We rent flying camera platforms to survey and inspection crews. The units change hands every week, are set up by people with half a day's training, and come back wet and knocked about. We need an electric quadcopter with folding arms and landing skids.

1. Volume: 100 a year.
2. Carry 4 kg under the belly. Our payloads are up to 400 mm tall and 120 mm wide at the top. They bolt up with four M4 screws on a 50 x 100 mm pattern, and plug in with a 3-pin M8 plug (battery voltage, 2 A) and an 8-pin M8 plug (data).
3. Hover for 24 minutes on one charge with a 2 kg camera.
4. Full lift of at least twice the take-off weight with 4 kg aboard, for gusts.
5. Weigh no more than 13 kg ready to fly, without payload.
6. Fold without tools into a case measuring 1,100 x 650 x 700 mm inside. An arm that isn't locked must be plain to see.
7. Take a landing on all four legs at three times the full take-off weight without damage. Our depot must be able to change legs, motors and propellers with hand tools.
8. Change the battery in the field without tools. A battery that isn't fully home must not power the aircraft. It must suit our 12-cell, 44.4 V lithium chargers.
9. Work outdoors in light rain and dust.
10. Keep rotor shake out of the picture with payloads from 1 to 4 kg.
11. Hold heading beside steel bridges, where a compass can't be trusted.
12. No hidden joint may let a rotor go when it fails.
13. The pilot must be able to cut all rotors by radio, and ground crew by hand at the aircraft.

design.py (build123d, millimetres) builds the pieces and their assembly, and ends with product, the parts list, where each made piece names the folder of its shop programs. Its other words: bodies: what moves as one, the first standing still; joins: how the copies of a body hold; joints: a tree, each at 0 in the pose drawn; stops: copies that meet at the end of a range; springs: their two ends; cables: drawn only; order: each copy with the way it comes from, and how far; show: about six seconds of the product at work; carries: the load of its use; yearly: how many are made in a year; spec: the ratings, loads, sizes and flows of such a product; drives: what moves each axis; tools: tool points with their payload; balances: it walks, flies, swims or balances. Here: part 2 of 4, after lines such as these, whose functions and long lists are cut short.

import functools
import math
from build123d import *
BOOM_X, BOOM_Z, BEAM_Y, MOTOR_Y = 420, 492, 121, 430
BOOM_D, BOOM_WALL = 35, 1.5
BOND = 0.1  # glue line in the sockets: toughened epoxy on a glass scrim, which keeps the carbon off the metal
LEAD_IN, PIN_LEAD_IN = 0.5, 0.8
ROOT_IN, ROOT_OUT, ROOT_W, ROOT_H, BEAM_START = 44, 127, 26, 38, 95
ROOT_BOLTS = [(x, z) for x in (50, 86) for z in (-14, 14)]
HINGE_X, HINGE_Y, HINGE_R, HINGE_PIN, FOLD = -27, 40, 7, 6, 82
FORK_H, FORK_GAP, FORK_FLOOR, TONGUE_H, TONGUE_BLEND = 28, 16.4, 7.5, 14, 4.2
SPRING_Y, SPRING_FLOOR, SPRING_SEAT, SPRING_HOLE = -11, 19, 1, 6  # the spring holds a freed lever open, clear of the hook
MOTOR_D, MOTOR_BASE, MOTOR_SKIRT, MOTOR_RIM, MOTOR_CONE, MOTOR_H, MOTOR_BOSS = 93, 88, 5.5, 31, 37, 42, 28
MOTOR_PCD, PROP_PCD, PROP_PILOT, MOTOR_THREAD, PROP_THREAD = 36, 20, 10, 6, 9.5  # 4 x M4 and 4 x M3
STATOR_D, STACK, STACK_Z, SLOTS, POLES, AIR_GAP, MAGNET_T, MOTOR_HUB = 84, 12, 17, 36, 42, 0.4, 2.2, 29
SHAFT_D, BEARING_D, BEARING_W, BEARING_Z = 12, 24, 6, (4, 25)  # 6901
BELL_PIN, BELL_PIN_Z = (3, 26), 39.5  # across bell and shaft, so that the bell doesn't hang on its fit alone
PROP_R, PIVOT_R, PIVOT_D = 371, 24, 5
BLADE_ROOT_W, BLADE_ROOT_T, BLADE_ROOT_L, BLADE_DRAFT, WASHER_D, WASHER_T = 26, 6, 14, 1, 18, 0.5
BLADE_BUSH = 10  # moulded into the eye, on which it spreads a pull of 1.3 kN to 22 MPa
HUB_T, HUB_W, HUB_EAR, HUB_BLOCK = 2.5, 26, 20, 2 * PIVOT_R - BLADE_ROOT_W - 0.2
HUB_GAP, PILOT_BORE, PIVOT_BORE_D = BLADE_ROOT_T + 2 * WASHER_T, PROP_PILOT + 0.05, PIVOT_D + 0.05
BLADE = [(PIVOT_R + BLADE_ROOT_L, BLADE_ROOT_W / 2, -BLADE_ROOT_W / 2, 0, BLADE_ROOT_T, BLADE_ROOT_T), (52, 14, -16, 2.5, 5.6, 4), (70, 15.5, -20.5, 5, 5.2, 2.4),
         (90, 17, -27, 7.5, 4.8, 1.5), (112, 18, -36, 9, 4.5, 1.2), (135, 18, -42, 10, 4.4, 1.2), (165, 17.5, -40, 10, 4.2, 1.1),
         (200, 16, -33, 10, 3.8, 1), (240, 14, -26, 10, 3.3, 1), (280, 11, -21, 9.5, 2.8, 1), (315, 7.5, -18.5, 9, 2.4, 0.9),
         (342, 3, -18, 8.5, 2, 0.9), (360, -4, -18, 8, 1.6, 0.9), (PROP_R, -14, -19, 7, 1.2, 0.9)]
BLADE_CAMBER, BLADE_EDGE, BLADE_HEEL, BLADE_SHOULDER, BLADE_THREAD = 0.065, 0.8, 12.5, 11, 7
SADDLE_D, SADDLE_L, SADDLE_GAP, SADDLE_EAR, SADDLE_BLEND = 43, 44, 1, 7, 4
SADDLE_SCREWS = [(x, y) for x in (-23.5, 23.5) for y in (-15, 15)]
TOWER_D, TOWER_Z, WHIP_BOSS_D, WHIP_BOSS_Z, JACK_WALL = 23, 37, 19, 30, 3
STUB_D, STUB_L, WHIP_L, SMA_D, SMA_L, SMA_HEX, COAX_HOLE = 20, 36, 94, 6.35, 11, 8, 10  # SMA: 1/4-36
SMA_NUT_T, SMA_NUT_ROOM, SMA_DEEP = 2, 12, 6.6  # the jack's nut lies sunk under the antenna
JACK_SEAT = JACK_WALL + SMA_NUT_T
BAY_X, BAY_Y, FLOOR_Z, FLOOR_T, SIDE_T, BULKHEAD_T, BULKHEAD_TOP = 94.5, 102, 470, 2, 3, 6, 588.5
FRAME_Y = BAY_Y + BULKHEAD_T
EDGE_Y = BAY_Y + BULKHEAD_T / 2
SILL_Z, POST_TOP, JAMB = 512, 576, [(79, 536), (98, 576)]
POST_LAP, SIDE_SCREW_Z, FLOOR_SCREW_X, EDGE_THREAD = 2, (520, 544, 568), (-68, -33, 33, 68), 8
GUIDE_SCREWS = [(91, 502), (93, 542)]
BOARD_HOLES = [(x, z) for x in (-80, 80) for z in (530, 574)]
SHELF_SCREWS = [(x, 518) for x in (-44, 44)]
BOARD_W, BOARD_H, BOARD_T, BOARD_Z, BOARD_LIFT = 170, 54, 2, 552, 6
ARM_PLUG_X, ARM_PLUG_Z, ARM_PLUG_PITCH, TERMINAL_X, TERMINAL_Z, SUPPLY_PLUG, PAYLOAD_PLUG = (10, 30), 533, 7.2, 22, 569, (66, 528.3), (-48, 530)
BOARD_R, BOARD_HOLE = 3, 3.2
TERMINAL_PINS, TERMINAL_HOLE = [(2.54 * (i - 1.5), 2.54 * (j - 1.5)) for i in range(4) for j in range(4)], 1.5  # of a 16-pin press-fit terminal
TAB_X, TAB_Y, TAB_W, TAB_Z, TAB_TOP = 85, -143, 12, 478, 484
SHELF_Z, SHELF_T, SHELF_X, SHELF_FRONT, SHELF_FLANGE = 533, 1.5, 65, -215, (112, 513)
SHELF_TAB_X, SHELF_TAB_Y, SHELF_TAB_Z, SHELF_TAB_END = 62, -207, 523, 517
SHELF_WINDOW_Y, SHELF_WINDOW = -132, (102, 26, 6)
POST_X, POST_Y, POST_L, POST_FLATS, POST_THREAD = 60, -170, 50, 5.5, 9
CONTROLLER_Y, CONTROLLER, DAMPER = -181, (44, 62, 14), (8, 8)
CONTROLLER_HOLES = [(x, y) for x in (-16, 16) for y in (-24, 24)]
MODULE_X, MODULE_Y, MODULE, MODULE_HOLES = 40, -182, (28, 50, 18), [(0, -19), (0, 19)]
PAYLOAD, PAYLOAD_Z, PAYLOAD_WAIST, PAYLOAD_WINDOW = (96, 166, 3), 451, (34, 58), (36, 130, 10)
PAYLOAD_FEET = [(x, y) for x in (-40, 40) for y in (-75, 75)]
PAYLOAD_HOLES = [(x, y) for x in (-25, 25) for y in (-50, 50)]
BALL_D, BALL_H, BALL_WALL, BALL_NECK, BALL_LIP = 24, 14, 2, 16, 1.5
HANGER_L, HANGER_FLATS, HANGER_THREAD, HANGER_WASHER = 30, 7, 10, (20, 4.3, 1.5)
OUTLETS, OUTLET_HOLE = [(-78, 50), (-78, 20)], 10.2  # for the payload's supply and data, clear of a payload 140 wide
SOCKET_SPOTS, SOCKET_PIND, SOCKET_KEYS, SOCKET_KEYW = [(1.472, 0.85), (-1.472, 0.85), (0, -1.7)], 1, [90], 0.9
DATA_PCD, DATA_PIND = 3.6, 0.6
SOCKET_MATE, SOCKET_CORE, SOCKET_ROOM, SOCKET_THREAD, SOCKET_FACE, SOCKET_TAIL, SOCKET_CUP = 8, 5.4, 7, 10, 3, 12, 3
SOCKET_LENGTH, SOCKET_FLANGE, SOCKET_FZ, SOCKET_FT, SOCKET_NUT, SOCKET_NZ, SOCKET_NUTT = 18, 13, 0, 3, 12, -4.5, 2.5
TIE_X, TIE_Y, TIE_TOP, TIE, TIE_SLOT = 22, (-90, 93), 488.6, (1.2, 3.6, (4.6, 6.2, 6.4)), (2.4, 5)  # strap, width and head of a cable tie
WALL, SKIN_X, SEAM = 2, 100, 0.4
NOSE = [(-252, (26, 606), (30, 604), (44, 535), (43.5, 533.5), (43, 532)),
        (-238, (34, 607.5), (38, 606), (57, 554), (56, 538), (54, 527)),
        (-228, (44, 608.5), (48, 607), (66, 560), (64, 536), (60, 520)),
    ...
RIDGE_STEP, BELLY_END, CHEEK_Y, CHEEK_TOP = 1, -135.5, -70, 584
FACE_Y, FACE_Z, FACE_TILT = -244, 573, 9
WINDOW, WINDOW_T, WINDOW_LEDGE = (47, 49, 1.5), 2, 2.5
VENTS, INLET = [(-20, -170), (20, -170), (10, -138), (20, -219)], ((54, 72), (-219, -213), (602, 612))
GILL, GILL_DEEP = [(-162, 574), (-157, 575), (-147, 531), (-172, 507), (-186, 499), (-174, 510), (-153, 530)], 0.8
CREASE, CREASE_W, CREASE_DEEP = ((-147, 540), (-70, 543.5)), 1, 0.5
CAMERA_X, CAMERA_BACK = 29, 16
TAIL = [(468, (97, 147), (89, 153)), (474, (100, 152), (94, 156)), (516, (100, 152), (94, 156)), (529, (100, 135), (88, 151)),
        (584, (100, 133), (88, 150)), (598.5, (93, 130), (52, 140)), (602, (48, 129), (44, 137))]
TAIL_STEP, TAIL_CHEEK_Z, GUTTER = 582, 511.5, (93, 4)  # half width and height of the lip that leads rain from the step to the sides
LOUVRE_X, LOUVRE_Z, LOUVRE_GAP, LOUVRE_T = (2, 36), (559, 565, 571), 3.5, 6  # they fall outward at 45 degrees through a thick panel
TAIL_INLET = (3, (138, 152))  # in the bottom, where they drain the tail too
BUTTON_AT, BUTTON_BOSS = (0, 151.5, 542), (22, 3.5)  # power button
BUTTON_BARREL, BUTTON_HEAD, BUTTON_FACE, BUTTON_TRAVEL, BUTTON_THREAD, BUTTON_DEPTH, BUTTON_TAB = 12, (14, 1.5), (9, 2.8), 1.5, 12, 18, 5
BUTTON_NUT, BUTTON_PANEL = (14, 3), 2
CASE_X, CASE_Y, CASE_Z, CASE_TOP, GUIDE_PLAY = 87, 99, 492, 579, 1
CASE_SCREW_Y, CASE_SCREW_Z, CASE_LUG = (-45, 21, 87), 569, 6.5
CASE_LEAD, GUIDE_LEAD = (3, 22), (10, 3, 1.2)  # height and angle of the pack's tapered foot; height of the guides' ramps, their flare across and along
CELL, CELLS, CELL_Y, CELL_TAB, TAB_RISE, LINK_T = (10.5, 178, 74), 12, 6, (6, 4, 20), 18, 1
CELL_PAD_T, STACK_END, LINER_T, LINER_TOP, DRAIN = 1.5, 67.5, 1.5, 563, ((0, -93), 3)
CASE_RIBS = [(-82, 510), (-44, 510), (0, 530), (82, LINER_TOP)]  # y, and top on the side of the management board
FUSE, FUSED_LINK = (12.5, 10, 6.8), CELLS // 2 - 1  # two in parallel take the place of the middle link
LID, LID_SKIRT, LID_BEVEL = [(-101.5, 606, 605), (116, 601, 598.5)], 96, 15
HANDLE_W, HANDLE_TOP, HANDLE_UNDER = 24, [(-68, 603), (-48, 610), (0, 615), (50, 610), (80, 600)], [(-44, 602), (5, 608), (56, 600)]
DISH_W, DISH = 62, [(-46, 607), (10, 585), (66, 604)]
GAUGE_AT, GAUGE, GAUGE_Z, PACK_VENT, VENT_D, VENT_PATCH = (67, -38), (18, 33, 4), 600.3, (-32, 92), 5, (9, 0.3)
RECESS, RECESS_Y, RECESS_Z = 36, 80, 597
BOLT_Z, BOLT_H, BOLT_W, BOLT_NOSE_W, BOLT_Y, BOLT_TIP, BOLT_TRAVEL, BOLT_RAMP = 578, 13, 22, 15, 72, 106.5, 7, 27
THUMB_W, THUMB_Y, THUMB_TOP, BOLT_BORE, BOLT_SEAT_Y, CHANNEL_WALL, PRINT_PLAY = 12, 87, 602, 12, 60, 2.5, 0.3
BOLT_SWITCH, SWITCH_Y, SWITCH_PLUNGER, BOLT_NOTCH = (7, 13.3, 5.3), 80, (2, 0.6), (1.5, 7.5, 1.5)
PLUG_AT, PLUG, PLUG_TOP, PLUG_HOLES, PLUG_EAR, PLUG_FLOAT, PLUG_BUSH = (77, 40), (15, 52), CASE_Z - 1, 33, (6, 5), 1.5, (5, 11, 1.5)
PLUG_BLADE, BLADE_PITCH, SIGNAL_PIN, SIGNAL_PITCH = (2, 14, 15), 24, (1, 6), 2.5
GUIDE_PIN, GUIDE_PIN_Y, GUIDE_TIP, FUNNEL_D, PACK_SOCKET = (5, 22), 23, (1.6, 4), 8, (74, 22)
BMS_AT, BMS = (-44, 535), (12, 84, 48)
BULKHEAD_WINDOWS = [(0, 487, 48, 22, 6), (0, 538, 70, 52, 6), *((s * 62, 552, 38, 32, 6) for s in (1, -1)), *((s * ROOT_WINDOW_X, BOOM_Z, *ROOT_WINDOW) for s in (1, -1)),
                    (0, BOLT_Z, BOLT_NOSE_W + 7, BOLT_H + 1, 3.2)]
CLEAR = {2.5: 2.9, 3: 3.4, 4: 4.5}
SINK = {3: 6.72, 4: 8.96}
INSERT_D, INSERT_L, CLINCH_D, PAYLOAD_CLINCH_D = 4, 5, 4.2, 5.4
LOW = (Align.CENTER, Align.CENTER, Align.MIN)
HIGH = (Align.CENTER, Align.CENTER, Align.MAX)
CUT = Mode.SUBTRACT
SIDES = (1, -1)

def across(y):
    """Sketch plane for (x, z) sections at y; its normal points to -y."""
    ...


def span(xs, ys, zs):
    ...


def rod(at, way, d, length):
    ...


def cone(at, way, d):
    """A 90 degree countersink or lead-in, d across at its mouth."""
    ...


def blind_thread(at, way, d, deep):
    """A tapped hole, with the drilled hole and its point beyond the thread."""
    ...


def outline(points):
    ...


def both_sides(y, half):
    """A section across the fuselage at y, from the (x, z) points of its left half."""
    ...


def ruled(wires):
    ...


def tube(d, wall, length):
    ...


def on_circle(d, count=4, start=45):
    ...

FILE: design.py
def make_motor_stator():
    with BuildPart() as stator:
        with BuildSketch(Plane.XY.offset(STACK_Z)):
            Circle(STATOR_D / 2)
            Circle(MOTOR_HUB / 2, mode=CUT)
            with PolarLocations(STATOR_D / 2 - 4, SLOTS, 180 / SLOTS):
                Rectangle(12, 1.2, mode=CUT)
            with PolarLocations(22.5, 6):
                Circle(5.5, mode=CUT)
        extrude(amount=STACK / 2, both=True)
        with BuildSketch(Plane.XY.offset(STACK_Z)):
            with PolarLocations(STATOR_D / 2 - 5.5, SLOTS):
                Rectangle(8, 4.2)  # the coils stand out above and below the stack
        extrude(amount=STACK / 2 + 2.5, both=True)
    return stator.part


def make_motor_magnets():
    inner = STATOR_D / 2 + AIR_GAP
    with BuildPart() as ring:
        with BuildSketch(Plane.XY.offset(STACK_Z)):
            Circle(inner + MAGNET_T)
            Circle(inner, mode=CUT)
            with PolarLocations(inner, POLES):
                Rectangle(2 * MAGNET_T - 0.8, 1, mode=CUT)
        extrude(amount=STACK / 2, both=True)
    return ring.part


def make_motor_bell():
    inner, boss = STATOR_D / 2 + AIR_GAP + MAGNET_T, MOTOR_BOSS / 2
    with BuildPart() as bell:
        with BuildSketch(Plane.XZ):
            Polygon((inner, MOTOR_SKIRT), (MOTOR_D / 2, MOTOR_SKIRT), (MOTOR_D / 2, MOTOR_RIM - 0.8), (MOTOR_D / 2 - 0.8, MOTOR_RIM), (boss, MOTOR_CONE), (boss, MOTOR_H),
                    (PROP_PILOT / 2, MOTOR_H), (PROP_PILOT / 2, MOTOR_RIM + 4), (SHAFT_D / 2, MOTOR_RIM + 4), (SHAFT_D / 2, MOTOR_RIM), (SHAFT_D / 2 + 1.5, MOTOR_RIM),
                    (SHAFT_D / 2 + 1.5, MOTOR_RIM + 0.7), (boss, MOTOR_RIM + 0.7), (boss + 3, MOTOR_CONE - 2.2), (inner, MOTOR_RIM - 1.3), align=None)
        revolve(axis=Axis.Z)
        with BuildSketch(Plane.XY.offset(MOTOR_RIM - 5)):
            with PolarLocations(MOTOR_D / 2, 10):
                Rectangle(10, 24)  # vent slots
        extrude(amount=3, mode=CUT)
        add([rod((x, y, MOTOR_H), (0, 0, -1), 3, PROP_THREAD) for x, y in on_circle(PROP_PCD)], mode=CUT)
        add(rod((-MOTOR_BOSS, 0, BELL_PIN_Z), (1, 0, 0), BELL_PIN[0], 2 * MOTOR_BOSS), mode=CUT)
    return bell.part


def make_motor_shaft():
    with BuildPart() as shaft:
        add([rod((0, 0, BEARING_Z[0]), (0, 0, 1), SHAFT_D, MOTOR_RIM + 4 - BEARING_Z[0]), rod((0, 0, MOTOR_RIM), (0, 0, 1), PROP_PILOT, MOTOR_H + 4 - MOTOR_RIM)])
        chamfer(shaft.edges().sort_by(Axis.Z)[-1], LEAD_IN)
        add(rod((0, 0, BEARING_Z[0]), (0, 0, -1), SHAFT_D + 3, 2))  # solid head for the thrust
        add(rod((-SHAFT_D, 0, BELL_PIN_Z), (1, 0, 0), BELL_PIN[0], 2 * SHAFT_D), mode=CUT)
    return shaft.part


def make_motor_bell_pin():
    with BuildPart() as pin:
        add(rod((-BELL_PIN[1] / 2, 0, BELL_PIN_Z), (1, 0, 0), *BELL_PIN))
        chamfer(pin.edges().filter_by(GeomType.CIRCLE), 0.3)
    return pin.part


def make_motor_bearing_outer_ring():
    return tube(BEARING_D, 4, BEARING_W)


def make_motor_bearing_inner_ring():
    return tube(BEARING_D - 8.1, 1.95, BEARING_W)


# ---------------------------------------------------------------- propeller
def hub_outline():
    with BuildSketch() as plan:
        SlotCenterToCenter(2 * PIVOT_R, HUB_EAR)
        Rectangle(HUB_BLOCK, HUB_W)
        Circle(PILOT_BORE / 2, mode=CUT)
        with Locations(*on_circle(PROP_PCD)):
            Circle(CLEAR[3] / 2, mode=CUT)
        with Locations(*[(s * PIVOT_R, 0) for s in SIDES]):
            Circle(PIVOT_BORE_D / 2, mode=CUT)
        fillet([v for v in plan.vertices() if abs(abs(v.X) - HUB_BLOCK / 2) < 1e-4 and abs(abs(v.Y) - HUB_EAR / 2) < 1e-4], 2.7)
    return plan.sketch


def make_propeller_hub():
    with BuildPart() as hub:
        extrude(hub_outline(), amount=HUB_T + HUB_GAP)
        add([span((s * HUB_BLOCK / 2, s * 50), (-HUB_W, HUB_W), (HUB_T, 20)) for s in SIDES], mode=CUT)
        add(cone((0, 0, 0), (0, 0, 1), PILOT_BORE + PIN_LEAD_IN), mode=CUT)
    return hub.part


def make_hub_plate():
    with BuildPart() as plate:
        extrude(hub_outline(), amount=HUB_T)
    return plate.part


def shaped(angle):
    """How far a station has gone from the flat root to the aerofoil."""
    return min(angle / 5, 1)


def camber_point(station, u):
    """A point of the camber line, which is pitched about its middle: u runs from leading to trailing edge."""
    r, lead, trail, angle, *_ = station
    rise = (0.5 - u) * math.tan(math.radians(angle)) + 4 * BLADE_CAMBER * shaped(angle) * u * (1 - u)
    return Vector(r - PIVOT_R, lead + (trail - lead) * u, rise * (lead - trail))


def blade_point(station, u, side):
    """A point of the aerofoil: side is 1 on top and -1 below."""
    *_, angle, thick, nose = station
    edge = nose + (max(BLADE_EDGE, nose * (1 - 0.6 * shaped(angle))) - nose) * u
    return camber_point(station, u) + (0, 0, side * (edge + (thick - nose) * 2.6 * math.sqrt(u) * (1 - u)) / 2)


CHORD = (0, 0.04, 0.12, 0.25, 0.42, 0.6, 0.8, 1)


def blade_curve(station, side):
    return Edge.make_spline([blade_point(station, u, side) for u in CHORD], parameters=[math.sqrt(u) for u in CHORD])


@functools.cache
def make_blade_ccw():  # blades are weighed, paired within 0.1 g, and balanced on their hub
    sections = [Wire([blade_curve(s, 1), Edge.make_line(blade_point(s, 1, 1), blade_point(s, 1, -1)), blade_curve(s, -1),
                      Edge.make_line(blade_point(s, 0, -1), blade_point(s, 0, 1))]) for s in BLADE]
    with BuildPart() as blade:
        with BuildSketch():
            Circle(BLADE_ROOT_W / 2)
            Rectangle(BLADE_ROOT_L + 1, BLADE_ROOT_W, align=(Align.MIN, Align.CENTER))
            split(bisect_by=Plane.YZ.offset(-BLADE_HEEL))  # flat for the gate, which lays the fibres along the blade
        extrude(amount=BLADE_ROOT_T / 2, both=True, taper=BLADE_DRAFT)
        split(bisect_by=Plane.YZ.offset(BLADE_ROOT_L), keep=Keep.BOTTOM)
        add(Solid.make_loft(sections))
        Cylinder(BLADE_BUSH / 2, BLADE_ROOT_T, mode=CUT)
    return blade.part


def make_blade_cw():
    with BuildPart() as blade:
        add(make_blade_ccw())
        mirror(about=Plane.XZ, mode=Mode.REPLACE)
    return blade.part


# ---------------------------------------------------------------- antennas
def saddle(boss_d, boss_z):
    """Half a tube clamp with a boss for an SMA jack."""
    with BuildPart() as half:
        Cylinder(SADDLE_D / 2, SADDLE_L, rotation=(90, 0, 0))
        chamfer(half.edges().filter_by(GeomType.CIRCLE), 1.5)
        Cone(boss_d / 2 + 2, boss_d / 2, boss_z, align=LOW)
        fillet(half.edges().filter_by(GeomType.BSPLINE), SADDLE_BLEND)
        with BuildSketch():
            with Locations(*[(0, y) for y in {y for _, y in SADDLE_SCREWS}]):
                SlotCenterToCenter(2 * SADDLE_SCREWS[-1][0], 9)
        extrude(amount=SADDLE_EAR)
        split(bisect_by=Plane.XY.offset(SADDLE_GAP / 2))
        Cylinder(BOOM_D / 2, 2 * SADDLE_L, rotation=(90, 0, 0), mode=CUT)
        Cylinder(SMA_D / 2 + 0.2, boss_z, align=LOW, mode=CUT)
        with BuildSketch():
            RegularPolygon(SMA_HEX / 2 + 0.2, 6, major_radius=False)
        extrude(amount=boss_z - JACK_SEAT, mode=CUT)
        add(rod((0, 0, boss_z), (0, 0, -1), SMA_NUT_ROOM, SMA_NUT_T), mode=CUT)
        add([rod((x, y, 0), (0, 0, 1), CLEAR[3], SADDLE_EAR) for x, y in SADDLE_SCREWS], mode=CUT)
        add([rod((x, y, SADDLE_EAR), (0, 0, 1), 7, SADDLE_D) for x, y in SADDLE_SCREWS], mode=CUT)
    return half.part


def make_antenna_saddle():
    return saddle(TOWER_D, TOWER_Z)


def make_whip_saddle():
    return saddle(WHIP_BOSS_D, WHIP_BOSS_Z)


def make_sma_jack():
    with BuildPart() as jack:
        with BuildSketch():
            RegularPolygon(SMA_HEX / 2, 6, major_radius=False)
        extrude(amount=-2.5)
        Cylinder(SMA_D / 2, SMA_L, align=LOW)
        Cylinder(2.2, 7, align=HIGH)
    return jack.part


def make_sma_nut():
    with BuildPart() as nut:
        with BuildSketch():
            RegularPolygon(SMA_HEX / 2, 6, major_radius=False)
            Circle(SMA_D / 2, mode=CUT)
        extrude(amount=-SMA_NUT_T)
    return nut.part


def make_gnss_antenna():
    with BuildPart() as stub:
        Cone(STUB_D / 2 + 0.5, STUB_D / 2 - 0.5, STUB_L, align=LOW)
        fillet(stub.edges().sort_by(Axis.Z)[-1], 2)
        Cylinder(SMA_D / 2, SMA_DEEP, align=LOW, mode=CUT)
    return stub.part


def make_whip_antenna():
    with BuildPart() as whip:
        with BuildSketch(Plane.XZ):
            Polygon((0, 0), (4.5, 0), (4.5, 8), (2.7, 11), (2, WHIP_L - 1.5), (1, WHIP_L), (0, WHIP_L), align=None)
        revolve(axis=Axis.Z)
        Cylinder(SMA_D / 2, SMA_DEEP, align=LOW, mode=CUT)
    return whip.part


# ---------------------------------------------------------------- fuselage frame
def bulkhead_outline():
    with BuildSketch() as face:
        with Locations((0, FLOOR_Z)):
            Rectangle(2 * BAY_X, BULKHEAD_TOP - FLOOR_Z, align=(Align.CENTER, Align.MIN))
        chamfer(face.vertices().group_by(Axis.Y)[-1], 7)
    return face.sketch


def make_bulkhead():  # the bay lies on the side of y = 0
    with BuildPart() as wall:
        with BuildSketch(Plane.XZ):
            add(bulkhead_outline())
            for x, z, *window in BULKHEAD_WINDOWS:
                with Locations((x, z)):
                    RectangleRounded(*window, mode=CUT)
            with Locations(*BOARD_HOLES, *SHELF_SCREWS):
                Circle(1.5, mode=CUT)
        extrude(amount=-BULKHEAD_T)
        for s in SIDES:
            for x, z in ROOT_BOLTS:
                add([rod((s * x, 0, BOOM_Z + z), (0, 1, 0), CLEAR[4], BULKHEAD_T), cone((s * x, 0, BOOM_Z + z), (0, 1, 0), SINK[4])], mode=CUT)
            for z in SIDE_SCREW_Z:
                add(blind_thread((s * BAY_X, BULKHEAD_T / 2, z), (-s, 0, 0), 3, EDGE_THREAD), mode=CUT)
        for x in FLOOR_SCREW_X:
            add(blind_thread((x, BULKHEAD_T / 2, FLOOR_Z), (0, 0, 1), 3, EDGE_THREAD), mode=CUT)
    return wall.part


SIDE_HOLES = [(s * y, z) for s in SIDES for y, z in [*((EDGE_Y, z) for z in SIDE_SCREW_Z), *GUIDE_SCREWS]]


def side_outline():  # drawn flat: x runs along the bay, y up
    half = [(FRAME_Y, FLOOR_Z - FLOOR_T), (FRAME_Y, SILL_Z + 1), (FRAME_Y + POST_LAP, SILL_Z + 1 + POST_LAP), (FRAME_Y + POST_LAP, POST_TOP), JAMB[1], JAMB[0], (JAMB[0][0], SILL_Z)]
    with BuildSketch() as face:
        Polygon(*half, *[(-y, z) for y, z in reversed(half)], align=None)
        fillet([v for v in face.vertices() if abs(v.Y - SILL_Z) < 1e-4], 2)
    return face.sketch


def make_side_frame():
    with BuildPart() as frame:
        extrude(side_outline(), amount=SIDE_T)
        for y, z in SIDE_HOLES:
            add([rod((y, z, 0), (0, 0, 1), CLEAR[3], SIDE_T), cone((y, z, SIDE_T), (0, 0, -1), SINK[3])], mode=CUT)
    return frame.part


def flange(reach, top, length, t, way):
    """Section of a 90 degree flange on a sheet whose underside is at 0: its outside at reach, its end at top. The inside radius is t."""
    base = (0, t) if way > 0 else (t, 0)
    with BuildSketch() as section:
        Polygon((reach - length, base[0]), (reach, base[0]), (reach, top), (reach - t, top), (reach - t, base[1]), (reach - length, base[1]), align=None)
        fillet(section.vertices().sort_by_distance((reach, base[0], 0))[0], 2 * t)
        fillet(section.vertices().sort_by_distance((reach - t, base[1], 0))[0], t)
    return section.sketch


FLOOR_HOLES = ([(x, s * EDGE_Y, CLEAR[3]) for x in FLOOR_SCREW_X for s in SIDES] + [(x, y, BALL_NECK) for x, y in PAYLOAD_FEET] + [(x, y, OUTLET_HOLE) for x, y in OUTLETS]
               + [(PLUG_AT[0], PLUG_AT[1] + s * PLUG_HOLES, CLEAR[3]) for s in SIDES])
FLOOR_HALF = [(BAY_X, FRAME_Y), (BAY_X, -FRAME_Y), (TAB_X - 7, -FRAME_Y - 10), (TAB_X - 7, TAB_Y + TAB_W / 2), (TAB_X - 7, TAB_Y - TAB_W / 2)]


def floor_outline():
    with BuildSketch() as plan:
        Polygon(*[(-x, y) for x, y in FLOOR_HALF], *reversed(FLOOR_HALF), align=None)
        for x, y, d in FLOOR_HOLES:
            with Locations((x, y)):
                Circle(d / 2, mode=CUT)
        with Locations(*[(s * (TIE_X + TIE[0] / 2), y) for s in SIDES for y in TIE_Y]):
            SlotOverall(TIE_SLOT[1] + TIE_SLOT[0] / 2, TIE_SLOT[0], rotation=90, mode=CUT)
    return plan.sketch


def make_floor():
    with BuildPart() as floor:
        extrude(floor_outline(), amount=FLOOR_T)
        tab = extrude(across(TAB_Y) * flange(TAB_X, TAB_TOP - FLOOR_Z + FLOOR_T, 8, FLOOR_T, 1), amount=TAB_W / 2, both=True)
        mirror(tab, Plane.YZ)
        add(rod((-SKIN_X, TAB_Y, TAB_Z - FLOOR_Z + FLOOR_T), (1, 0, 0), CLINCH_D, 2 * SKIN_X), mode=CUT)
    return floor.part


SHELF_HOLES = ([(s * POST_X, POST_Y) for s in SIDES] + [(x, CONTROLLER_Y + y) for x, y in CONTROLLER_HOLES]
               + [(s * MODULE_X + x, MODULE_Y + y) for s in SIDES for x, y in MODULE_HOLES])
SHELF_HALF = [(SHELF_FLANGE[0] / 2, -FRAME_Y - 6), (SHELF_X, -FRAME_Y - 18), (SHELF_X, POST_Y - 8), (SHELF_TAB_X - 6, POST_Y - 18),
              (SHELF_TAB_X - 6, SHELF_TAB_Y + TAB_W / 2), (SHELF_TAB_X - 6, SHELF_TAB_Y - TAB_W / 2), (SHELF_TAB_X - 6, SHELF_FRONT)]


def shelf_outline():
    with BuildSketch() as plan:
        Polygon(*[(-x, y) for x, y in SHELF_HALF], *reversed(SHELF_HALF), align=None)
        with Locations((0, SHELF_WINDOW_Y)):
            RectangleRounded(*SHELF_WINDOW, mode=CUT)
        with Locations(*SHELF_HOLES):
            Circle(CLEAR[3] / 2, mode=CUT)
    return plan.sketch


def make_avionics_shelf():
    under = SHELF_Z - SHELF_T
    with BuildPart() as shelf:
        extrude(shelf_outline(), amount=SHELF_T)
        extrude(Plane.YZ * flange(-FRAME_Y, SHELF_FLANGE[1] - under, 7, SHELF_T, -1), amount=SHELF_FLANGE[0] / 2, both=True)
        tab = extrude(across(SHELF_TAB_Y) * flange(SHELF_TAB_X, SHELF_TAB_END - under, 7, SHELF_T, -1), amount=TAB_W / 2, both=True)
        mirror(tab, Plane.YZ)
        add(rod((-SKIN_X, SHELF_TAB_Y, SHELF_TAB_Z - under), (1, 0, 0), CLINCH_D, 2 * SKIN_X), mode=CUT)
        add([rod((x, -FRAME_Y, z - under), (0, -1, 0), CLEAR[3], 2) for x, z in SHELF_SCREWS], mode=CUT)
    return shelf.part


def payload_outline():
    (width, length, _), (waist, neck) = PAYLOAD, PAYLOAD_WAIST
    half = [(width / 2, length / 2), (width / 2, neck + 9), (waist, neck), (waist, -neck), (width / 2, -neck - 9), (width / 2, -length / 2)]
    with BuildSketch() as plan:
        Polygon(*[(-x, y) for x, y in half], *reversed(half), align=None)
        fillet(plan.vertices(), 6)
        RectangleRounded(*PAYLOAD_WINDOW, mode=CUT)
        with Locations(*PAYLOAD_HOLES):
            Circle(PAYLOAD_CLINCH_D / 2, mode=CUT)
    return plan.sketch


def make_payload_plate():  # its underside is flush
    with BuildPart() as plate:
        extrude(payload_outline(), amount=PAYLOAD[2])
        for x, y in PAYLOAD_FEET:
            add([rod((x, y, 0), (0, 0, 1), CLEAR[4], PAYLOAD[2]), cone((x, y, 0), (0, 0, 1), SINK[4])], mode=CUT)
    return plate.part


def make_battery_guide_a():
    inner, end = CASE_X + GUIDE_PLAY, CASE_Y + GUIDE_PLAY
    with BuildPart() as guide:
        with BuildSketch(Plane.YZ.offset(inner)):
            Polygon((JAMB[0][0], FLOOR_Z), (BAY_Y, FLOOR_Z), (BAY_Y, POST_TOP), JAMB[1], JAMB[0], align=None)
        extrude(amount=BAY_X - inner)
        add([span((CASE_X - 8, inner), (JAMB[0][0] + 3, BAY_Y), (FLOOR_Z, CASE_Z)), span((CASE_X - 6, inner), (end, BAY_Y), (CASE_Z, POST_TOP))])
        ramp, flare, end_flare = GUIDE_LEAD
        knee = POST_TOP - ramp
        with BuildSketch(across(BAY_Y)):  # leads the pack in sideways
            Polygon((inner, knee), (inner + flare, POST_TOP), (inner - ramp, POST_TOP), (inner - ramp, knee), align=None)
        extrude(amount=BAY_Y, mode=CUT)
        with BuildSketch(Plane.YZ.offset(inner)):  # and then fore and aft
            Polygon((end, knee - ramp), (end + end_flare, knee), (end, knee), align=None)
        extrude(amount=-ramp, mode=CUT)
        add([rod((inner, y, z), (1, 0, 0), INSERT_D, BAY_X) for y, z in GUIDE_SCREWS], mode=CUT)
    return guide.part


def make_battery_guide_b():
    with BuildPart() as guide:
        add(make_battery_guide_a())
        mirror(about=Plane.YZ, mode=Mode.REPLACE)
    return guide.part


# ---------------------------------------------------------------- covers
FACE = Plane(origin=(0, FACE_Y, FACE_Z), x_dir=(1, 0, 0), z_dir=(0, -math.cos(math.radians(FACE_TILT)), math.sin(math.radians(FACE_TILT))))


def inset(k, column, axis):
    """How far the inside of the wall lies from a nose line, across (axis 0) or upright (axis 1), where that line slopes."""
    near = [j for j in (k - 1, k + 1) if 0 <= j < len(NOSE)]
    return WALL * math.hypot(1, max(abs((NOSE[j][column][axis] - NOSE[k][column][axis]) / (NOSE[j][0] - NOSE[k][0])) for j in near))

def make_nose_upper_cover():
    skin, room = [], []
    for k, (y, ridge, edge, seam, *_) in enumerate(NOSE):
        skin.append(both_sides(y, [(ridge[0] - 1.5, ridge[1]), (ridge[0], ridge[1] - RIDGE_STEP), edge, seam]))
        side, lean = inset(k, 3, 0) + 0.2, (seam[0] - edge[0]) / (edge[1] - seam[1])
        room.append(both_sides(y, [(ridge[0] - 4, ridge[1] - RIDGE_STEP - WALL), (edge[0] - inset(k, 2, 0), edge[1] - WALL), (seam[0] - side + lean, seam[1] - 1)]))
    with BuildPart() as hollow:
        add(ruled(room))
        split(bisect_by=FACE.offset(-WALL - WINDOW_T), keep=Keep.BOTTOM)
        add(span((-SKIN_X, SKIN_X), (NOSE[-1][0] - WALL, 0), (NOSE[-1][3][1] - 2, 620)), mode=CUT)
    with BuildPart() as cover:
        add(ruled(skin))
        split(bisect_by=FACE, keep=Keep.BOTTOM)
        add(hollow.part, mode=CUT)
        for s in SIDES:
            post = (s * POST_X, POST_Y, SHELF_Z + POST_L)
            add(rod(post, (0, 0, 1), 10.5, 24))
            add([rod(post, (0, 0, 1), CLEAR[3], 4), rod(Vector(post) + (0, 0, 3), (0, 0, 1), 6.6, 40)], mode=CUT)
            seat = FACE.from_local_coords((s * CAMERA_X, 0, -CAMERA_BACK))
            add(rod(seat, FACE.z_dir, 8.5, CAMERA_BACK - WALL))
            add(rod(seat, FACE.z_dir, INSERT_D, INSERT_L + 2), mode=CUT)
        with BuildSketch(FACE):
            RectangleRounded(*WINDOW)
        extrude(amount=-WINDOW_T, mode=CUT)
        with BuildSketch(FACE):
            RectangleRounded(WINDOW[0] - 2 * WINDOW_LEDGE, WINDOW[1] - 2 * WINDOW_LEDGE, WINDOW[2])
        extrude(amount=-8, mode=CUT)
        add([rod((x, y, 600), (0, 0, 1), 2.5, 20) for x, y in VENTS], mode=CUT)  # static ports of the barometer
        add([span([s * x for x in INLET[0]], *INLET[1:]) for s in SIDES], mode=CUT)  # air for the avionics
    return cover.part


def make_nose_lower_cover():
    skin, sunk, room, lips = [], [], [], []
    for k, (y, _, edge, seam, waist, belly) in enumerate(NOSE):
        skin.append(both_sides(y, [seam, waist, belly]))
        sunk.append(both_sides(y, [(x - GILL_DEEP, z) for x, z in (seam, waist, belly)]))
        side = WALL + 0.1 if y > BELLY_END else inset(k, 3, 0)
        if k:
            room.append(both_sides(y, [(seam[0] - side, seam[1] + 1), (waist[0] - max(side, inset(k, 4, 0) * (y < BELLY_END - 1)), waist[1]), (belly[0] - inset(k, 5, 0), belly[1] + inset(k, 5, 1))]))
        if -230 < y < BELLY_END:
            x, z, lean = seam[0] - inset(k, 3, 0), seam[1], 4 * (seam[0] - edge[0]) / (edge[1] - seam[1])
            lips.append(outline([(u, y, v) for u, v in ((x + 0.6, z - 6), (x + 0.6, z - 0.6), (x - 0.7, z - 0.6), (x - 1 - lean, z + 3), (x - 2.8 - lean, z + 3), (x - 2.6, z - 3))]))
    with BuildPart() as gills:
        with BuildSketch(Plane.YZ):
            Polygon(*reversed(GILL), align=None)
        extrude(amount=SKIN_X + 1, both=True)
        add(ruled(sunk), mode=CUT)
    with BuildPart() as cover:
        add(ruled(skin))
        split(bisect_by=FACE, keep=Keep.BOTTOM)
        add([ruled(room), gills.part], mode=CUT)
        lip = ruled(lips)  # locates the upper cover
        add([lip, lip.mirror(Plane.YZ)])
        add(span((-110, 110), (BELLY_END, 0), (440, SILL_Z)), mode=CUT)
        cheek_x, cheek_y = SKIN_X - WALL - 0.1, -FRAME_Y - POST_LAP - 1
        add(span((-cheek_x, cheek_x), (cheek_y, 0), (440, 600)), mode=CUT)
        for s in SIDES:
            add(span((s * cheek_x, s * SKIN_X), (cheek_y - WALL, CHEEK_Y), (SILL_Z, CHEEK_TOP)))  # ends at the sill, to pass over the beam
            with BuildSketch(Plane.YZ.offset(s * (SKIN_X - CREASE_DEEP))):
                Polygon(*CREASE, *[(y, z + CREASE_W) for y, z in reversed(CREASE)], align=None)
            extrude(amount=s * WALL, mode=CUT)
            for x, y, z, length in ((TAB_X, TAB_Y, TAB_Z, 8), (SHELF_TAB_X, SHELF_TAB_Y, SHELF_TAB_Z, 13.5)):
                add(rod((s * x, y, z), (s, 0, 0), 10, length))
                add([rod((s * x, y, z), (s, 0, 0), CLEAR[3], 5), rod((s * (x + 4), y, z), (s, 0, 0), 6.4, 25)], mode=CUT)
    return cover.part


def make_nose_window():
    with BuildPart() as window:
        with BuildSketch():
            RectangleRounded(WINDOW[0] - 0.4, WINDOW[1] - 0.4, WINDOW[2])
        extrude(amount=WINDOW_T)
    return window.part


TAIL_SCREWS = [(s * x, BOOM_Z + z) for s in SIDES for x, z in ROOT_BOLTS[2:]]


def make_tail_cover():
    front, root_face, lid_end = FRAME_Y + SEAM, BEAM_Y + ROOT_W / 2, LID[1][0] + 1

    def level(z, side, back, wall=0):
        half = [(side[0] - wall, front - wall), (side[0] - wall, side[1] - wall / 2), (back[0] - wall / 2, back[1] - wall * 1.1)]
        return outline([(x, y, z) for x, y in half] + [(-x, y, z) for x, y in reversed(half)])

    lifts = (WALL, 0.8, -0.8, -0.8, -0.5, -WALL)
    with BuildPart() as hollow:
        add(ruled([level(z + lift, side, back, WALL + 0.1) for (z, side, back), lift in zip(TAIL, lifts)]))
        add(span((-110, 110), (0, lid_end + WALL), (TAIL_STEP - WALL, 620)), mode=CUT)
    with BuildPart() as cover:
        add(ruled([level(*row) for row in TAIL]))
        add([hollow.part, span((-110, 110), (0, lid_end), (TAIL_STEP, 620))], mode=CUT)
        for s in SIDES:
            add(span((s * BAY_X, s * 110), (0, root_face + 1), (440, TAIL_CHEEK_Z)), mode=CUT)
            with BuildSketch(Plane.YZ.offset(s * SKIN_X)):
                Polygon((JAMB[0][0], TAIL_CHEEK_Z), (front + 1, TAIL_CHEEK_Z), (front + 1, TAIL_STEP), (JAMB[1][0] + 3, TAIL_STEP), JAMB[0], align=None)
            extrude(amount=-s * (WALL + 0.1))
        for x, z in TAIL_SCREWS:
            add(rod((x, root_face, z), (0, 1, 0), 12, TAIL[1][2][1] - root_face - 0.5))
            add([rod((x, root_face, z), (0, 1, 0), CLEAR[4], 4), rod((x, root_face + 3, z), (0, 1, 0), 8, 30)], mode=CUT)
        add(span((-GUTTER[0], GUTTER[0]), (front, front + WALL), (TAIL_STEP - 1, TAIL_STEP + GUTTER[1])))
        back = TAIL[4][2][1]  # air for the power board comes in at the bottom and leaves by the louvres
        add(span((-LOUVRE_X[1] - WALL, LOUVRE_X[1] + WALL), (back - LOUVRE_T, back - 1), (LOUVRE_Z[0] - WALL, LOUVRE_Z[-1] + LOUVRE_T + LOUVRE_GAP + WALL)))
        for s in SIDES:
            with BuildSketch(Plane.YZ.offset(s * sum(LOUVRE_X) / 2)):
                with Locations(*[(back, z) for z in LOUVRE_Z]):
                    Polygon((2, -2), (2, LOUVRE_GAP - 2), (-LOUVRE_T, LOUVRE_T + LOUVRE_GAP), (-LOUVRE_T, LOUVRE_T), align=None)
            extrude(amount=(LOUVRE_X[1] - LOUVRE_X[0]) / 2, both=True, mode=CUT)
        add([span((x - TAIL_INLET[0] / 2, x + TAIL_INLET[0] / 2), TAIL_INLET[1], (TAIL[0][0], TAIL[0][0] + WALL)) for x in range(-60, 61, 10)], mode=CUT)
        add(rod(BUTTON_AT, (0, -1, 0), *BUTTON_BOSS))
        add(rod(BUTTON_AT, (0, -1, 0), BUTTON_BARREL + PRINT_PLAY, BUTTON_BOSS[1]), mode=CUT)
    return cover.part


# ---------------------------------------------------------------- battery
CELL_Z = CASE_Z + WALL + CELL[2] / 2
CELL_PITCH = CELL[0] + CELL_PAD_T
STACK_START = STACK_END - CELLS * CELL_PITCH - CELL_PAD_T
CELL_X = [STACK_START + CELL_PAD_T + CELL[0] / 2 + k * CELL_PITCH for k in range(CELLS)]
TAB_FACE = CELL_Y - CELL[1] / 2 - CELL_TAB[1]
CHANNEL_Z = BOLT_Z - BOLT_H / 2 - CHANNEL_WALL
SIGNAL_SPOTS = [(s * SIGNAL_PITCH / 2, k * SIGNAL_PITCH) for s in SIDES for k in (-1, 0, 1)]


def make_battery_case():
    foot, (plug_x, plug_y) = CASE_Z + CASE_LEAD[0], PLUG_AT
    with BuildPart() as case:
        with BuildSketch(Plane.XY.offset(foot)) as plan:
            RectangleRounded(2 * CASE_X, 2 * CASE_Y, 3)
        extrude(amount=CASE_TOP - foot)
        extrude(plan.sketch, amount=-CASE_LEAD[0], taper=CASE_LEAD[1])
        add(span((WALL - CASE_X, CASE_X - WALL), (WALL - CASE_Y, CASE_Y - WALL), (CASE_Z + WALL, 600)), mode=CUT)
        for s, back in ((1, STACK_END), (-1, STACK_START)):  # ribbed walls that hold the cells
            add(span((back, back + s * LINER_T), (CELL_Y - CELL[1] / 2, CASE_Y - 1), (CASE_Z + 1, LINER_TOP)))
            add([span((back + s, s * (CASE_X - 1)), (y - 1, y + 1), (CASE_Z + 1, top if s > 0 else LINER_TOP)) for y, top in CASE_RIBS])
            for y in CASE_SCREW_Y:
                add([rod((s * CASE_X, y, CASE_SCREW_Z), (-s, 0, 0), CLEAR[3], 3), cone((s * CASE_X, y, CASE_SCREW_Z), (-s, 0, 0), SINK[3])], mode=CUT)
            add([rod((plug_x, plug_y + s * PLUG_HOLES, CASE_Z), (0, 0, 1), CLEAR[3], 3), cone((plug_x, plug_y + s * PLUG_HOLES, CASE_Z), (0, 0, 1), SINK[3])], mode=CUT)
        half = FUNNEL_D / 2 + LEAD_IN
        add([span((plug_x - half, plug_x + half), (plug_y - GUIDE_PIN_Y - half, plug_y + GUIDE_PIN_Y + half), (CASE_Z, CASE_Z + WALL)), rod((*DRAIN[0], CASE_Z), (0, 0, 1), DRAIN[1], WALL)], mode=CUT)
        add(span((-BOLT_NOSE_W / 2 - PRINT_PLAY, BOLT_NOSE_W / 2 + PRINT_PLAY), (CASE_Y - 3, CASE_Y), (CHANNEL_Z - PRINT_PLAY, 600)), mode=CUT)
    return case.part


def make_battery_lid():
    def section(y, ridge, edge, wall=0):
        low = edge - LID_BEVEL
        return both_sides(y, [(48, ridge - wall), (92 - wall / 2, edge - wall), (SKIN_X - wall * 1.15, low), (SKIN_X - wall * 1.15, low - 1 - wall)])

    skirt_y, half_bolt, room_x, room_y = CASE_Y + 2, BOLT_W / 2 + PRINT_PLAY, CASE_X - WALL, CASE_Y - WALL
    with BuildPart() as solid_parts:  # what stays solid under the skin
        with BuildSketch(Plane.YZ):
            with BuildLine():
                arc = ThreePointArc(*[(y + math.copysign(3, y - 10) * (k != 1), z - WALL * (k == 1)) for k, (y, z) in enumerate(DISH)])
                Line(arc @ 1, arc @ 0)
            make_face()
        extrude(amount=DISH_W / 2 + WALL, both=True)
        add([span((-RECESS / 2 - WALL, RECESS / 2 + WALL), (RECESS_Y - WALL, 120), (RECESS_Z - WALL, 620)),
             span((GAUGE_AT[0] - GAUGE[0] / 2 - WALL, GAUGE_AT[0] + GAUGE[0] / 2 + WALL), (GAUGE_AT[1] - GAUGE[1] / 2 - WALL, GAUGE_AT[1] + GAUGE[1] / 2 + WALL), (GAUGE_Z - WALL, 620)),
             span((-HANDLE_W / 2, HANDLE_W / 2), (-skirt_y, DISH[0][0] + 6), (596, 620)), rod((*PACK_VENT, RECESS_Z), (0, 0, 1), VENT_PATCH[0] + 2, 10)])
    with BuildPart() as room:
        add(ruled([section(*end, WALL) for end in LID]))
        add(span((-room_x, room_x), (-room_y, room_y), (CASE_TOP - 1, 590)))
        add([span((-110, 110), ys, (570, 620)) for ys in ((-110, -room_y), (room_y, skirt_y), (LID[1][0] - WALL, 120))], mode=CUT)
        add([span((s * (LID_SKIRT - WALL), s * 110), (-110, skirt_y), (570, 620)) for s in SIDES], mode=CUT)
        add(solid_parts.part, mode=CUT)
    with BuildPart() as lid:
        add([ruled([section(*end) for end in LID]), span((-LID_SKIRT, LID_SKIRT), (-skirt_y, skirt_y), (CASE_TOP, 590))])
        add(room.part, mode=CUT)
        with BuildSketch(Plane.YZ):
            with BuildLine():
                ThreePointArc(*DISH)
                Polyline(DISH[2], (DISH[2][0], 620), (DISH[0][0], 620), DISH[0])
            make_face()
        extrude(amount=DISH_W / 2, both=True, mode=CUT)
        with BuildSketch(Plane.YZ):
            with BuildLine():
                Spline(*HANDLE_TOP)
                ThreePointArc(*HANDLE_UNDER)
                Polyline(HANDLE_TOP[0], (HANDLE_TOP[0][0], 599), (HANDLE_UNDER[0][0], 599), HANDLE_UNDER[0])
                Polyline(HANDLE_TOP[-1], (HANDLE_TOP[-1][0], 596), (HANDLE_UNDER[-1][0], 596), HANDLE_UNDER[-1])
            make_face()
        grip = extrude(amount=HANDLE_W / 2, both=True, mode=Mode.PRIVATE)
        add(grip.solid().chamfer(1.5, None, [e for e in grip.edges() if e.length > 60]))
        add(span((-RECESS / 2, RECESS / 2), (RECESS_Y, 120), (RECESS_Z, 620)), mode=CUT)
        # The latch's channel is closed to the cells, and its floor runs out through the case's wall, so that rain from the thumb slot drains outside
        add([span((-half_bolt - CHANNEL_WALL, half_bolt + CHANNEL_WALL), (BOLT_SEAT_Y - 3, room_y - PRINT_PLAY), (CHANNEL_Z, BOLT_Z + BOLT_H / 2 + CHANNEL_WALL)),
             span((-half_bolt - CHANNEL_WALL, half_bolt + CHANNEL_WALL), (room_y - 1, room_y + 1), (CASE_TOP, BOLT_Z + BOLT_H / 2 + CHANNEL_WALL)),
             span((-BOLT_NOSE_W / 2, BOLT_NOSE_W / 2), (room_y - 1, CASE_Y), (CHANNEL_Z, BOLT_Z)),
             span((-THUMB_W / 2 - 3, THUMB_W / 2 + 3), (BOLT_SEAT_Y, room_y + 1), (CASE_TOP + 1, RECESS_Z - 1))])
        add([span((-half_bolt, half_bolt), (BOLT_Y - BOLT_TRAVEL, 120), (BOLT_Z - BOLT_H / 2 - PRINT_PLAY, BOLT_Z + BOLT_H / 2 + PRINT_PLAY)),
             span((-THUMB_W / 2 - PRINT_PLAY, THUMB_W / 2 + PRINT_PLAY), (THUMB_Y - BOLT_TRAVEL - 0.5, 120), (CASE_TOP, 620)),
             rod((0, BOLT_SEAT_Y, BOLT_Z), (0, 1, 0), SPRING_HOLE, 10),
             span((BOLT_W / 2, BOLT_W), [SWITCH_Y + s * (BOLT_SWITCH[1] / 2 + BOND) for s in SIDES], [BOLT_Z + s * (BOLT_SWITCH[2] / 2 + BOND) for s in SIDES])], mode=CUT)
        with BuildSketch(Plane.XY.offset(GAUGE_Z)):
            with Locations(GAUGE_AT):
                Rectangle(GAUGE[0] + 0.4, GAUGE[1] + 0.4)
        extrude(amount=10, mode=CUT)
        add([rod((*GAUGE_AT, GAUGE_Z), (0, 0, -1), 6, 3), rod((*PACK_VENT, RECESS_Z), (0, 0, 1), VENT_D, 10)], mode=CUT)
        for s in SIDES:
            for y in CASE_SCREW_Y:  # lugs for the case's screws, from the roof down
                (front, _, high), (rear, _, low) = LID
                roof = high + (low - high) * (y - front) / (rear - front) - WALL / 2
                add([span((s * (room_x - CASE_LUG), s * (room_x - 0.1)), (y - 5, y + 5), (CASE_SCREW_Z - 5, roof)), span((s * (room_x - 1), s * (room_x + 2)), (y - 5, y + 5), (CASE_TOP, roof))])
                add(rod((s * room_x, y, CASE_SCREW_Z), (-s, 0, 0), INSERT_D, 9), mode=CUT)
    return lid.part


def make_latch_bolt():
    low, high, shoulder, heel = BOLT_Z - BOLT_H / 2, BOLT_Z + BOLT_H / 2, CASE_Y - WALL, BAY_Y - GUIDE_PLAY - 0.5
    with BuildPart() as bolt:
        add(span((-BOLT_W / 2, BOLT_W / 2), (BOLT_Y, shoulder), (low, high)))
        with BuildSketch(Plane.YZ):  # the ramp rides over the bulkhead as the pack drops in
            Polygon((shoulder, low), (heel, low), (BOLT_TIP, low + (BOLT_TIP - heel) / math.tan(math.radians(BOLT_RAMP))), (BOLT_TIP, high), (shoulder, high), align=None)
        extrude(amount=BOLT_NOSE_W / 2, both=True)
        with BuildSketch(Plane.YZ):
            Polygon((THUMB_Y, high), (shoulder, high), (shoulder, THUMB_TOP), (shoulder - 3, THUMB_TOP), (THUMB_Y, RECESS_Z + 1), align=None)
        extrude(amount=THUMB_W / 2, both=True)
        add(rod((0, BOLT_Y, BOLT_Z), (0, 1, 0), SPRING_HOLE, BOLT_BORE), mode=CUT)
        (start, length, deep), side = BOLT_NOTCH, BOLT_W / 2
        start += SWITCH_Y
        with BuildSketch(Plane.XY.offset(low)):  # frees the switch's plunger when the bolt is drawn back
            Polygon((side, start), (side, start + length), (side - deep, start + length), (side - deep, start + deep), align=None)
        extrude(amount=BOLT_H, mode=CUT)
    return bolt.part


def make_bolt_switch():  # with its plunger pressed
    with BuildPart() as switch:
        Box(*BOLT_SWITCH, align=(Align.MIN, Align.CENTER, Align.CENTER))
        add(rod((0, 0, 0), (-1, 0, 0), *SWITCH_PLUNGER))
    return switch.part


def make_cell():
    with BuildPart() as cell:
        Box(*CELL)
        chamfer(cell.edges().filter_by(Axis.Y), 1.5)
        with Locations(*[(0, -(CELL[1] + CELL_TAB[1]) / 2, s * TAB_RISE) for s in SIDES]):
            Box(*CELL_TAB)
    return cell.part


def make_cell_link():
    with BuildPart() as link:
        with BuildSketch():
            RectangleRounded(CELL_PITCH + CELL_TAB[0], CELL_TAB[2], 1.5)
        extrude(amount=LINK_T)
    return link.part


def make_cell_pad():
    with BuildPart() as pad:
        with BuildSketch():
            RectangleRounded(CELL[1], CELL[2], 3)
        extrude(amount=CELL_PAD_T)
    return pad.part


def make_pack_fuse():
    with BuildPart() as fuse:
        Box(*FUSE, align=LOW)
        chamfer(fuse.edges().group_by(Axis.Z)[-1], 0.5)
    return fuse.part


def make_vent_patch():
    with BuildPart() as patch:
        Cylinder(VENT_PATCH[0] / 2, VENT_PATCH[1], align=HIGH)
    return patch.part


def make_battery_management_board():
    with BuildPart() as bms:
        Box(*BMS)
        fillet(bms.edges().filter_by(Axis.X), 3)
    return bms.part


def make_charge_gauge():
    with BuildPart() as gauge:
        Box(*GAUGE, align=LOW)
    return gauge.part


def make_battery_socket():
    with BuildPart() as socket:
        Box(PLUG[0], *PACK_SOCKET, align=LOW)
        with Locations(*[(0, s * BLADE_PITCH / 2, 0) for s in SIDES]):
            Box(PLUG_BLADE[0] + 0.1, PLUG_BLADE[1] + 1, PLUG_BLADE[2], align=LOW, mode=CUT)
        for s in SIDES:
            guide = (0, s * GUIDE_PIN_Y, 0)
            add([rod(guide, (0, 0, 1), GUIDE_PIN[0] + 0.1, GUIDE_PIN[1] - 2), cone(guide, (0, 0, 1), FUNNEL_D), rod((0, s * PLUG_HOLES, 0), (0, 0, 1), 3, 8)], mode=CUT)
        for x, y in SIGNAL_SPOTS:
            add([rod((x, y, 0), (0, 0, 1), SIGNAL_PIN[0] + 0.1, SIGNAL_PIN[1]), cone((x, y, 0), (0, 0, 1), 2 * SIGNAL_PIN[0])], mode=CUT)
    return socket.part


def make_battery_plug():
    height, (pin_d, pin_l), (tip_d, tip_l) = PLUG_TOP - FLOOR_Z, GUIDE_PIN, GUIDE_TIP
    with BuildPart() as plug:
        Box(*PLUG, height, align=LOW)
        Box(PLUG[0], 2 * (PLUG_HOLES + PLUG_EAR[0]), PLUG_EAR[1], align=LOW)
        with Locations(*[(0, s * BLADE_PITCH / 2, height) for s in SIDES]):
            Box(*PLUG_BLADE, align=LOW)
        chamfer(plug.edges().group_by(Axis.Z)[-1], 0.6)
        with Locations(*[(0, s * GUIDE_PIN_Y, height + pin_l - tip_l) for s in SIDES]):
            Cylinder(pin_d / 2, pin_l - tip_l, align=HIGH)
            Cone(pin_d / 2, tip_d / 2, tip_l, align=LOW)
        add([rod((x, y, height), (0, 0, 1), *SIGNAL_PIN) for x, y in SIGNAL_SPOTS])
        add([rod((0, s * PLUG_HOLES, 0), (0, 0, 1), PLUG_BUSH[0] + 2 * PLUG_FLOAT, PLUG_EAR[1]) for s in SIDES], mode=CUT)
    return plug.part


def make_plug_bush():  # its head takes the pull when the pack is lifted
    shank, head, high = PLUG_BUSH
    with BuildPart() as bush:
        Cylinder(shank / 2, PLUG_EAR[1] + 0.1, align=LOW)
        with BuildSketch(Plane.XY.offset(PLUG_EAR[1] + 0.1)):
            RegularPolygon(head / 2, 6)
        extrude(amount=high)
        Cylinder(1.5, 2 * PLUG_EAR[1], align=LOW, mode=CUT)
    return bush.part


# ---------------------------------------------------------------- avionics
def make_power_board():
    with BuildPart() as board:
        with BuildSketch():
            RectangleRounded(BOARD_W, BOARD_H, BOARD_R)
            with Locations(*[(x, z - BOARD_Z) for x, z in BOARD_HOLES]):
                Circle(BOARD_HOLE / 2, mode=CUT)
            with Locations(*[(s * TERMINAL_X + x, TERMINAL_Z - BOARD_Z + y) for s in SIDES for x, y in TERMINAL_PINS]):
                Circle(TERMINAL_HOLE / 2, mode=CUT)
        extrude(amount=BOARD_T)
    return board.part


def make_flight_controller():
    with BuildPart() as unit:
        with BuildSketch():
            RectangleRounded(*CONTROLLER[:2], 4)
        extrude(amount=CONTROLLER[2])
        with BuildSketch(Plane.XY.offset(CONTROLLER[2])):
            RectangleRounded(38, 38, 3)  # inertial sensors and barometer
        extrude(amount=18)
        add([span((x - 4, x + 4), (CONTROLLER[1] / 2 - 3, 50), (5, 10)) for x in (-15, -5, 5, 15)], mode=CUT)  # keyed sockets
        add([span((x - 4, x + 4), (16, 50), (CONTROLLER[2] + 4, CONTROLLER[2] + 9)) for x in (-10, 10)], mode=CUT)
        add([rod((x, y, 0), (0, 0, 1), 3, 7) for x, y in CONTROLLER_HOLES], mode=CUT)
    return unit.part


def module():
    with BuildPart() as unit:
        with BuildSketch():
            RectangleRounded(*MODULE[:2], 2)
        extrude(amount=MODULE[2])
        add([rod((s * 6, MODULE[1] / 2, 11), (0, 1, 0), SMA_D, 4) for s in SIDES])
        add([rod((x, y, 0), (0, 0, 1), 3, 8) for x, y in MODULE_HOLES], mode=CUT)
    return unit.part


def make_gnss_receiver():
    return module()


def make_radio():
    return module()


def make_camera():
    with BuildPart() as camera:
        with BuildSketch():
            SlotCenterToCenter(2 * CAMERA_X, 9)
            with Locations(*[(s * CAMERA_X, 0) for s in SIDES]):
                Circle(CLEAR[3] / 2, mode=CUT)
        extrude(amount=-2.5)
        Box(32, 32, 14, align=HIGH)
        Cylinder(9, CAMERA_BACK - 5, align=LOW)
    return camera.part


def make_socket_shell():
    with BuildPart() as shell:
        with Locations((0, 0, -SOCKET_TAIL)):
            Cylinder(SOCKET_THREAD / 2, SOCKET_TAIL + SOCKET_FACE, align=(Align.CENTER, Align.CENTER, Align.MIN))
        with Locations((0, 0, SOCKET_FZ)):
            Cylinder(SOCKET_FLANGE / 2, SOCKET_FT, align=(Align.CENTER, Align.CENTER, Align.MIN))
        chamfer(shell.faces().sort_by(Axis.Z)[-1].edges(), 0.4)
        Cylinder(SOCKET_MATE / 2, 3 * SOCKET_LENGTH, mode=Mode.SUBTRACT)
    return shell.part


def make_socket_insert(spots=SOCKET_SPOTS, pin=SOCKET_PIND):
    with BuildPart() as insert:
        with Locations((0, 0, -SOCKET_TAIL)):
            Cylinder(SOCKET_MATE / 2 - 0.03, SOCKET_TAIL + SOCKET_FACE - SOCKET_ROOM, align=(Align.CENTER, Align.CENTER, Align.MIN))
            Cylinder(SOCKET_CORE / 2, SOCKET_TAIL + SOCKET_FACE - 0.5, align=(Align.CENTER, Align.CENTER, Align.MIN))
        for turn in SOCKET_KEYS:  # keyways of the coding
            with Locations(Location((0, 0, SOCKET_FACE), (0, 0, turn)) * Location((SOCKET_CORE / 2, 0, 0))):
                Box(0.7, SOCKET_KEYW, 2 * SOCKET_ROOM, mode=Mode.SUBTRACT)
        with Locations(*spots):
            Cylinder(pin / 2 + 0.23, 3 * SOCKET_LENGTH, mode=Mode.SUBTRACT)
    return insert.part


def make_socket_contacts(spots=SOCKET_SPOTS, pin=SOCKET_PIND):
    with BuildPart() as contacts:
        with BuildSketch(Plane.XY.offset(-SOCKET_TAIL - SOCKET_CUP)):
            with Locations(*spots):
                Circle(pin / 2 + 0.2)
        extrude(amount=SOCKET_LENGTH - 0.8)
        for z, depth in ((SOCKET_FACE - 0.8, -SOCKET_ROOM), (-SOCKET_TAIL - SOCKET_CUP, SOCKET_CUP - 0.8)):  # for the plug's pins, and for the solder
            with BuildSketch(Plane.XY.offset(z)):
                with Locations(*spots):
                    Circle(pin / 2 + 0.02)
            extrude(amount=depth, mode=Mode.SUBTRACT)
    return contacts.part


DATA_SPOTS = [(0, 0), *on_circle(DATA_PCD, 7, 270)]


def make_data_socket_insert():
    return make_socket_insert(DATA_SPOTS, DATA_PIND)


def make_data_socket_contacts():
    return make_socket_contacts(DATA_SPOTS, DATA_PIND)


def make_socket_nut():
    with BuildPart() as nut:
        with BuildSketch(Plane.XY.offset(SOCKET_NZ)):
            RegularPolygon(SOCKET_NUT / 2, 6, major_radius=False)
            Circle(SOCKET_THREAD / 2 + 0.04, mode=Mode.SUBTRACT)
        extrude(amount=SOCKET_NUTT)
    return nut.part


def make_small_damper():
    with BuildPart() as damper:
        Cylinder(DAMPER[0] / 2, DAMPER[1], align=LOW)
        Cylinder(1.5, DAMPER[1] + 5, align=LOW)
        Cylinder(1.5, 5.5, align=LOW, mode=CUT)
    return damper.part


def make_payload_damper():
    neck, top, under = BALL_NECK / 2, HANGER_WASHER[0] / 2 - 1, -FLOOR_T - BALL_LIP
    bore, mouth = neck - BALL_WALL, 0.6 * HANGER_FLATS
    with BuildPart() as damper:
        with BuildSketch(Plane.XZ):
            with BuildLine():
                ThreePointArc((neck + BALL_WALL, 0), (BALL_D / 2, BALL_H / 2), (top, BALL_H))
                Polyline((top, BALL_H), (mouth, BALL_H), (mouth, BALL_H - BALL_WALL), (top - 1, BALL_H - BALL_WALL))
                ThreePointArc((top - 1, BALL_H - BALL_WALL), (BALL_D / 2 - BALL_WALL, BALL_H / 2), (neck + 0.5, BALL_WALL))
                Polyline((neck + 0.5, BALL_WALL), (bore, 0), (bore, under), (neck, under), (neck + 0.8, -FLOOR_T), (neck, -FLOOR_T), (neck, 0), (neck + BALL_WALL, 0))
            make_face()
        revolve(axis=Axis.Z)
    return damper.part


def make_power_button():
    with BuildPart() as body:
        Cylinder(BUTTON_HEAD[0] / 2, BUTTON_HEAD[1], align=LOW)
        chamfer(body.edges().sort_by(Axis.Z)[-1], 0.8)
        Cylinder(BUTTON_BARREL / 2, BUTTON_THREAD, align=HIGH)
        Cylinder(BUTTON_BARREL / 2 - 1, BUTTON_DEPTH, align=HIGH)
        with Locations(*[(s * 2.5, 0, -BUTTON_DEPTH) for s in SIDES]):
            Box(0.5, 2.2, BUTTON_TAB, align=HIGH)
        add([rod((-3, 0, 2 - BUTTON_DEPTH - BUTTON_TAB), (1, 0, 0), 1.2, 6), rod((0, 0, -1.1 - BUTTON_TRAVEL), (0, 0, 1), BUTTON_FACE[0] + 0.2, BUTTON_DEPTH)], mode=CUT)
    return body.part


def make_power_button_face():
    with BuildPart() as face:
        add(rod((0, 0, -1), (0, 0, 1), *BUTTON_FACE))
        fillet(face.edges().sort_by(Axis.Z)[-1], 0.25)
    return face.part


def make_power_button_nut():
    with BuildPart() as nut:
        with BuildSketch(Plane.XY.offset(-BUTTON_PANEL)):
            RegularPolygon(BUTTON_NUT[0] / 2, 6, major_radius=False)
            Circle(BUTTON_BARREL / 2 + 0.04, mode=CUT)
        extrude(amount=-BUTTON_NUT[1])
    return nut.part


# ---------------------------------------------------------------- standard parts
def key_socket(flats, top):
    with BuildSketch(Plane.XY.offset(top)) as socket:
        RegularPolygon(flats / 2, 6, major_radius=False)
    return socket.sketch


@functools.cache
def make_screw(kind, d, length):
    head, high = {"ISO4762": (1.5 * d + 1 if d > 2.5 else 4.5, d), "ISO7380": (1.9 * d, 0.55 * d), "ISO10642": (2.24 * d, 0)}[kind]
    with BuildPart() as screw:
        Cylinder(d / 2, length, align=HIGH)
        chamfer(screw.edges().sort_by(Axis.Z)[0], 0.12 * d)
        if kind == "ISO4762":
            Cylinder(head / 2, high, align=LOW)
        elif kind == "ISO7380":
            with BuildSketch(Plane.XZ):
                with BuildLine():
                    Polyline((0.45 * d, high), (0, high), (0, 0), (head / 2, 0), (head / 2, 0.25))
                    RadiusArc((0.45 * d, high), (head / 2, 0.25), d)
                make_face()
            revolve(axis=Axis.Z)
        else:
            Cone(d / 2, head / 2, (head - d) / 2, align=HIGH)
        extrude(key_socket({2.5: 1.5, 3: 2, 4: 2.5}[d] + 0.5 * (kind == "ISO4762"), high), amount=-0.4 * d, mode=CUT)
    return screw.part


@functools.cache
def make_lock_nut(d):
    flats, hexagon, high = {3: (5.5, 2.4, 4), 4: (7, 3.2, 5)}[d]
    with BuildPart() as nut:
        with BuildSketch():
            RegularPolygon(flats / 2, 6, major_radius=False)
        extrude(amount=hexagon)
        Cylinder(flats * 0.46, high, align=LOW)
        Cylinder(d / 2, high, align=LOW, mode=CUT)
    return nut.part


def make_blade_bolt():
    with BuildPart() as bolt:
        Cylinder(4.5, 1.6, align=LOW)
        chamfer(bolt.edges().sort_by(Axis.Z)[-1], 0.5)
        Cylinder(PIVOT_D / 2, BLADE_SHOULDER, align=HIGH)
        Cylinder(2, BLADE_SHOULDER + BLADE_THREAD, align=HIGH)
        extrude(key_socket(2.5, 1.6), amount=-2, mode=CUT)
    return bolt.part


def make_blade_washer():
    return tube(WASHER_D, (WASHER_D - PIVOT_D - 0.2) / 2, WASHER_T)


def make_fold_pin():
    with BuildPart() as pin:
        Cylinder(HINGE_PIN / 2, FORK_H, align=LOW)
        chamfer(pin.edges().filter_by(GeomType.CIRCLE), 0.6)
    return pin.part
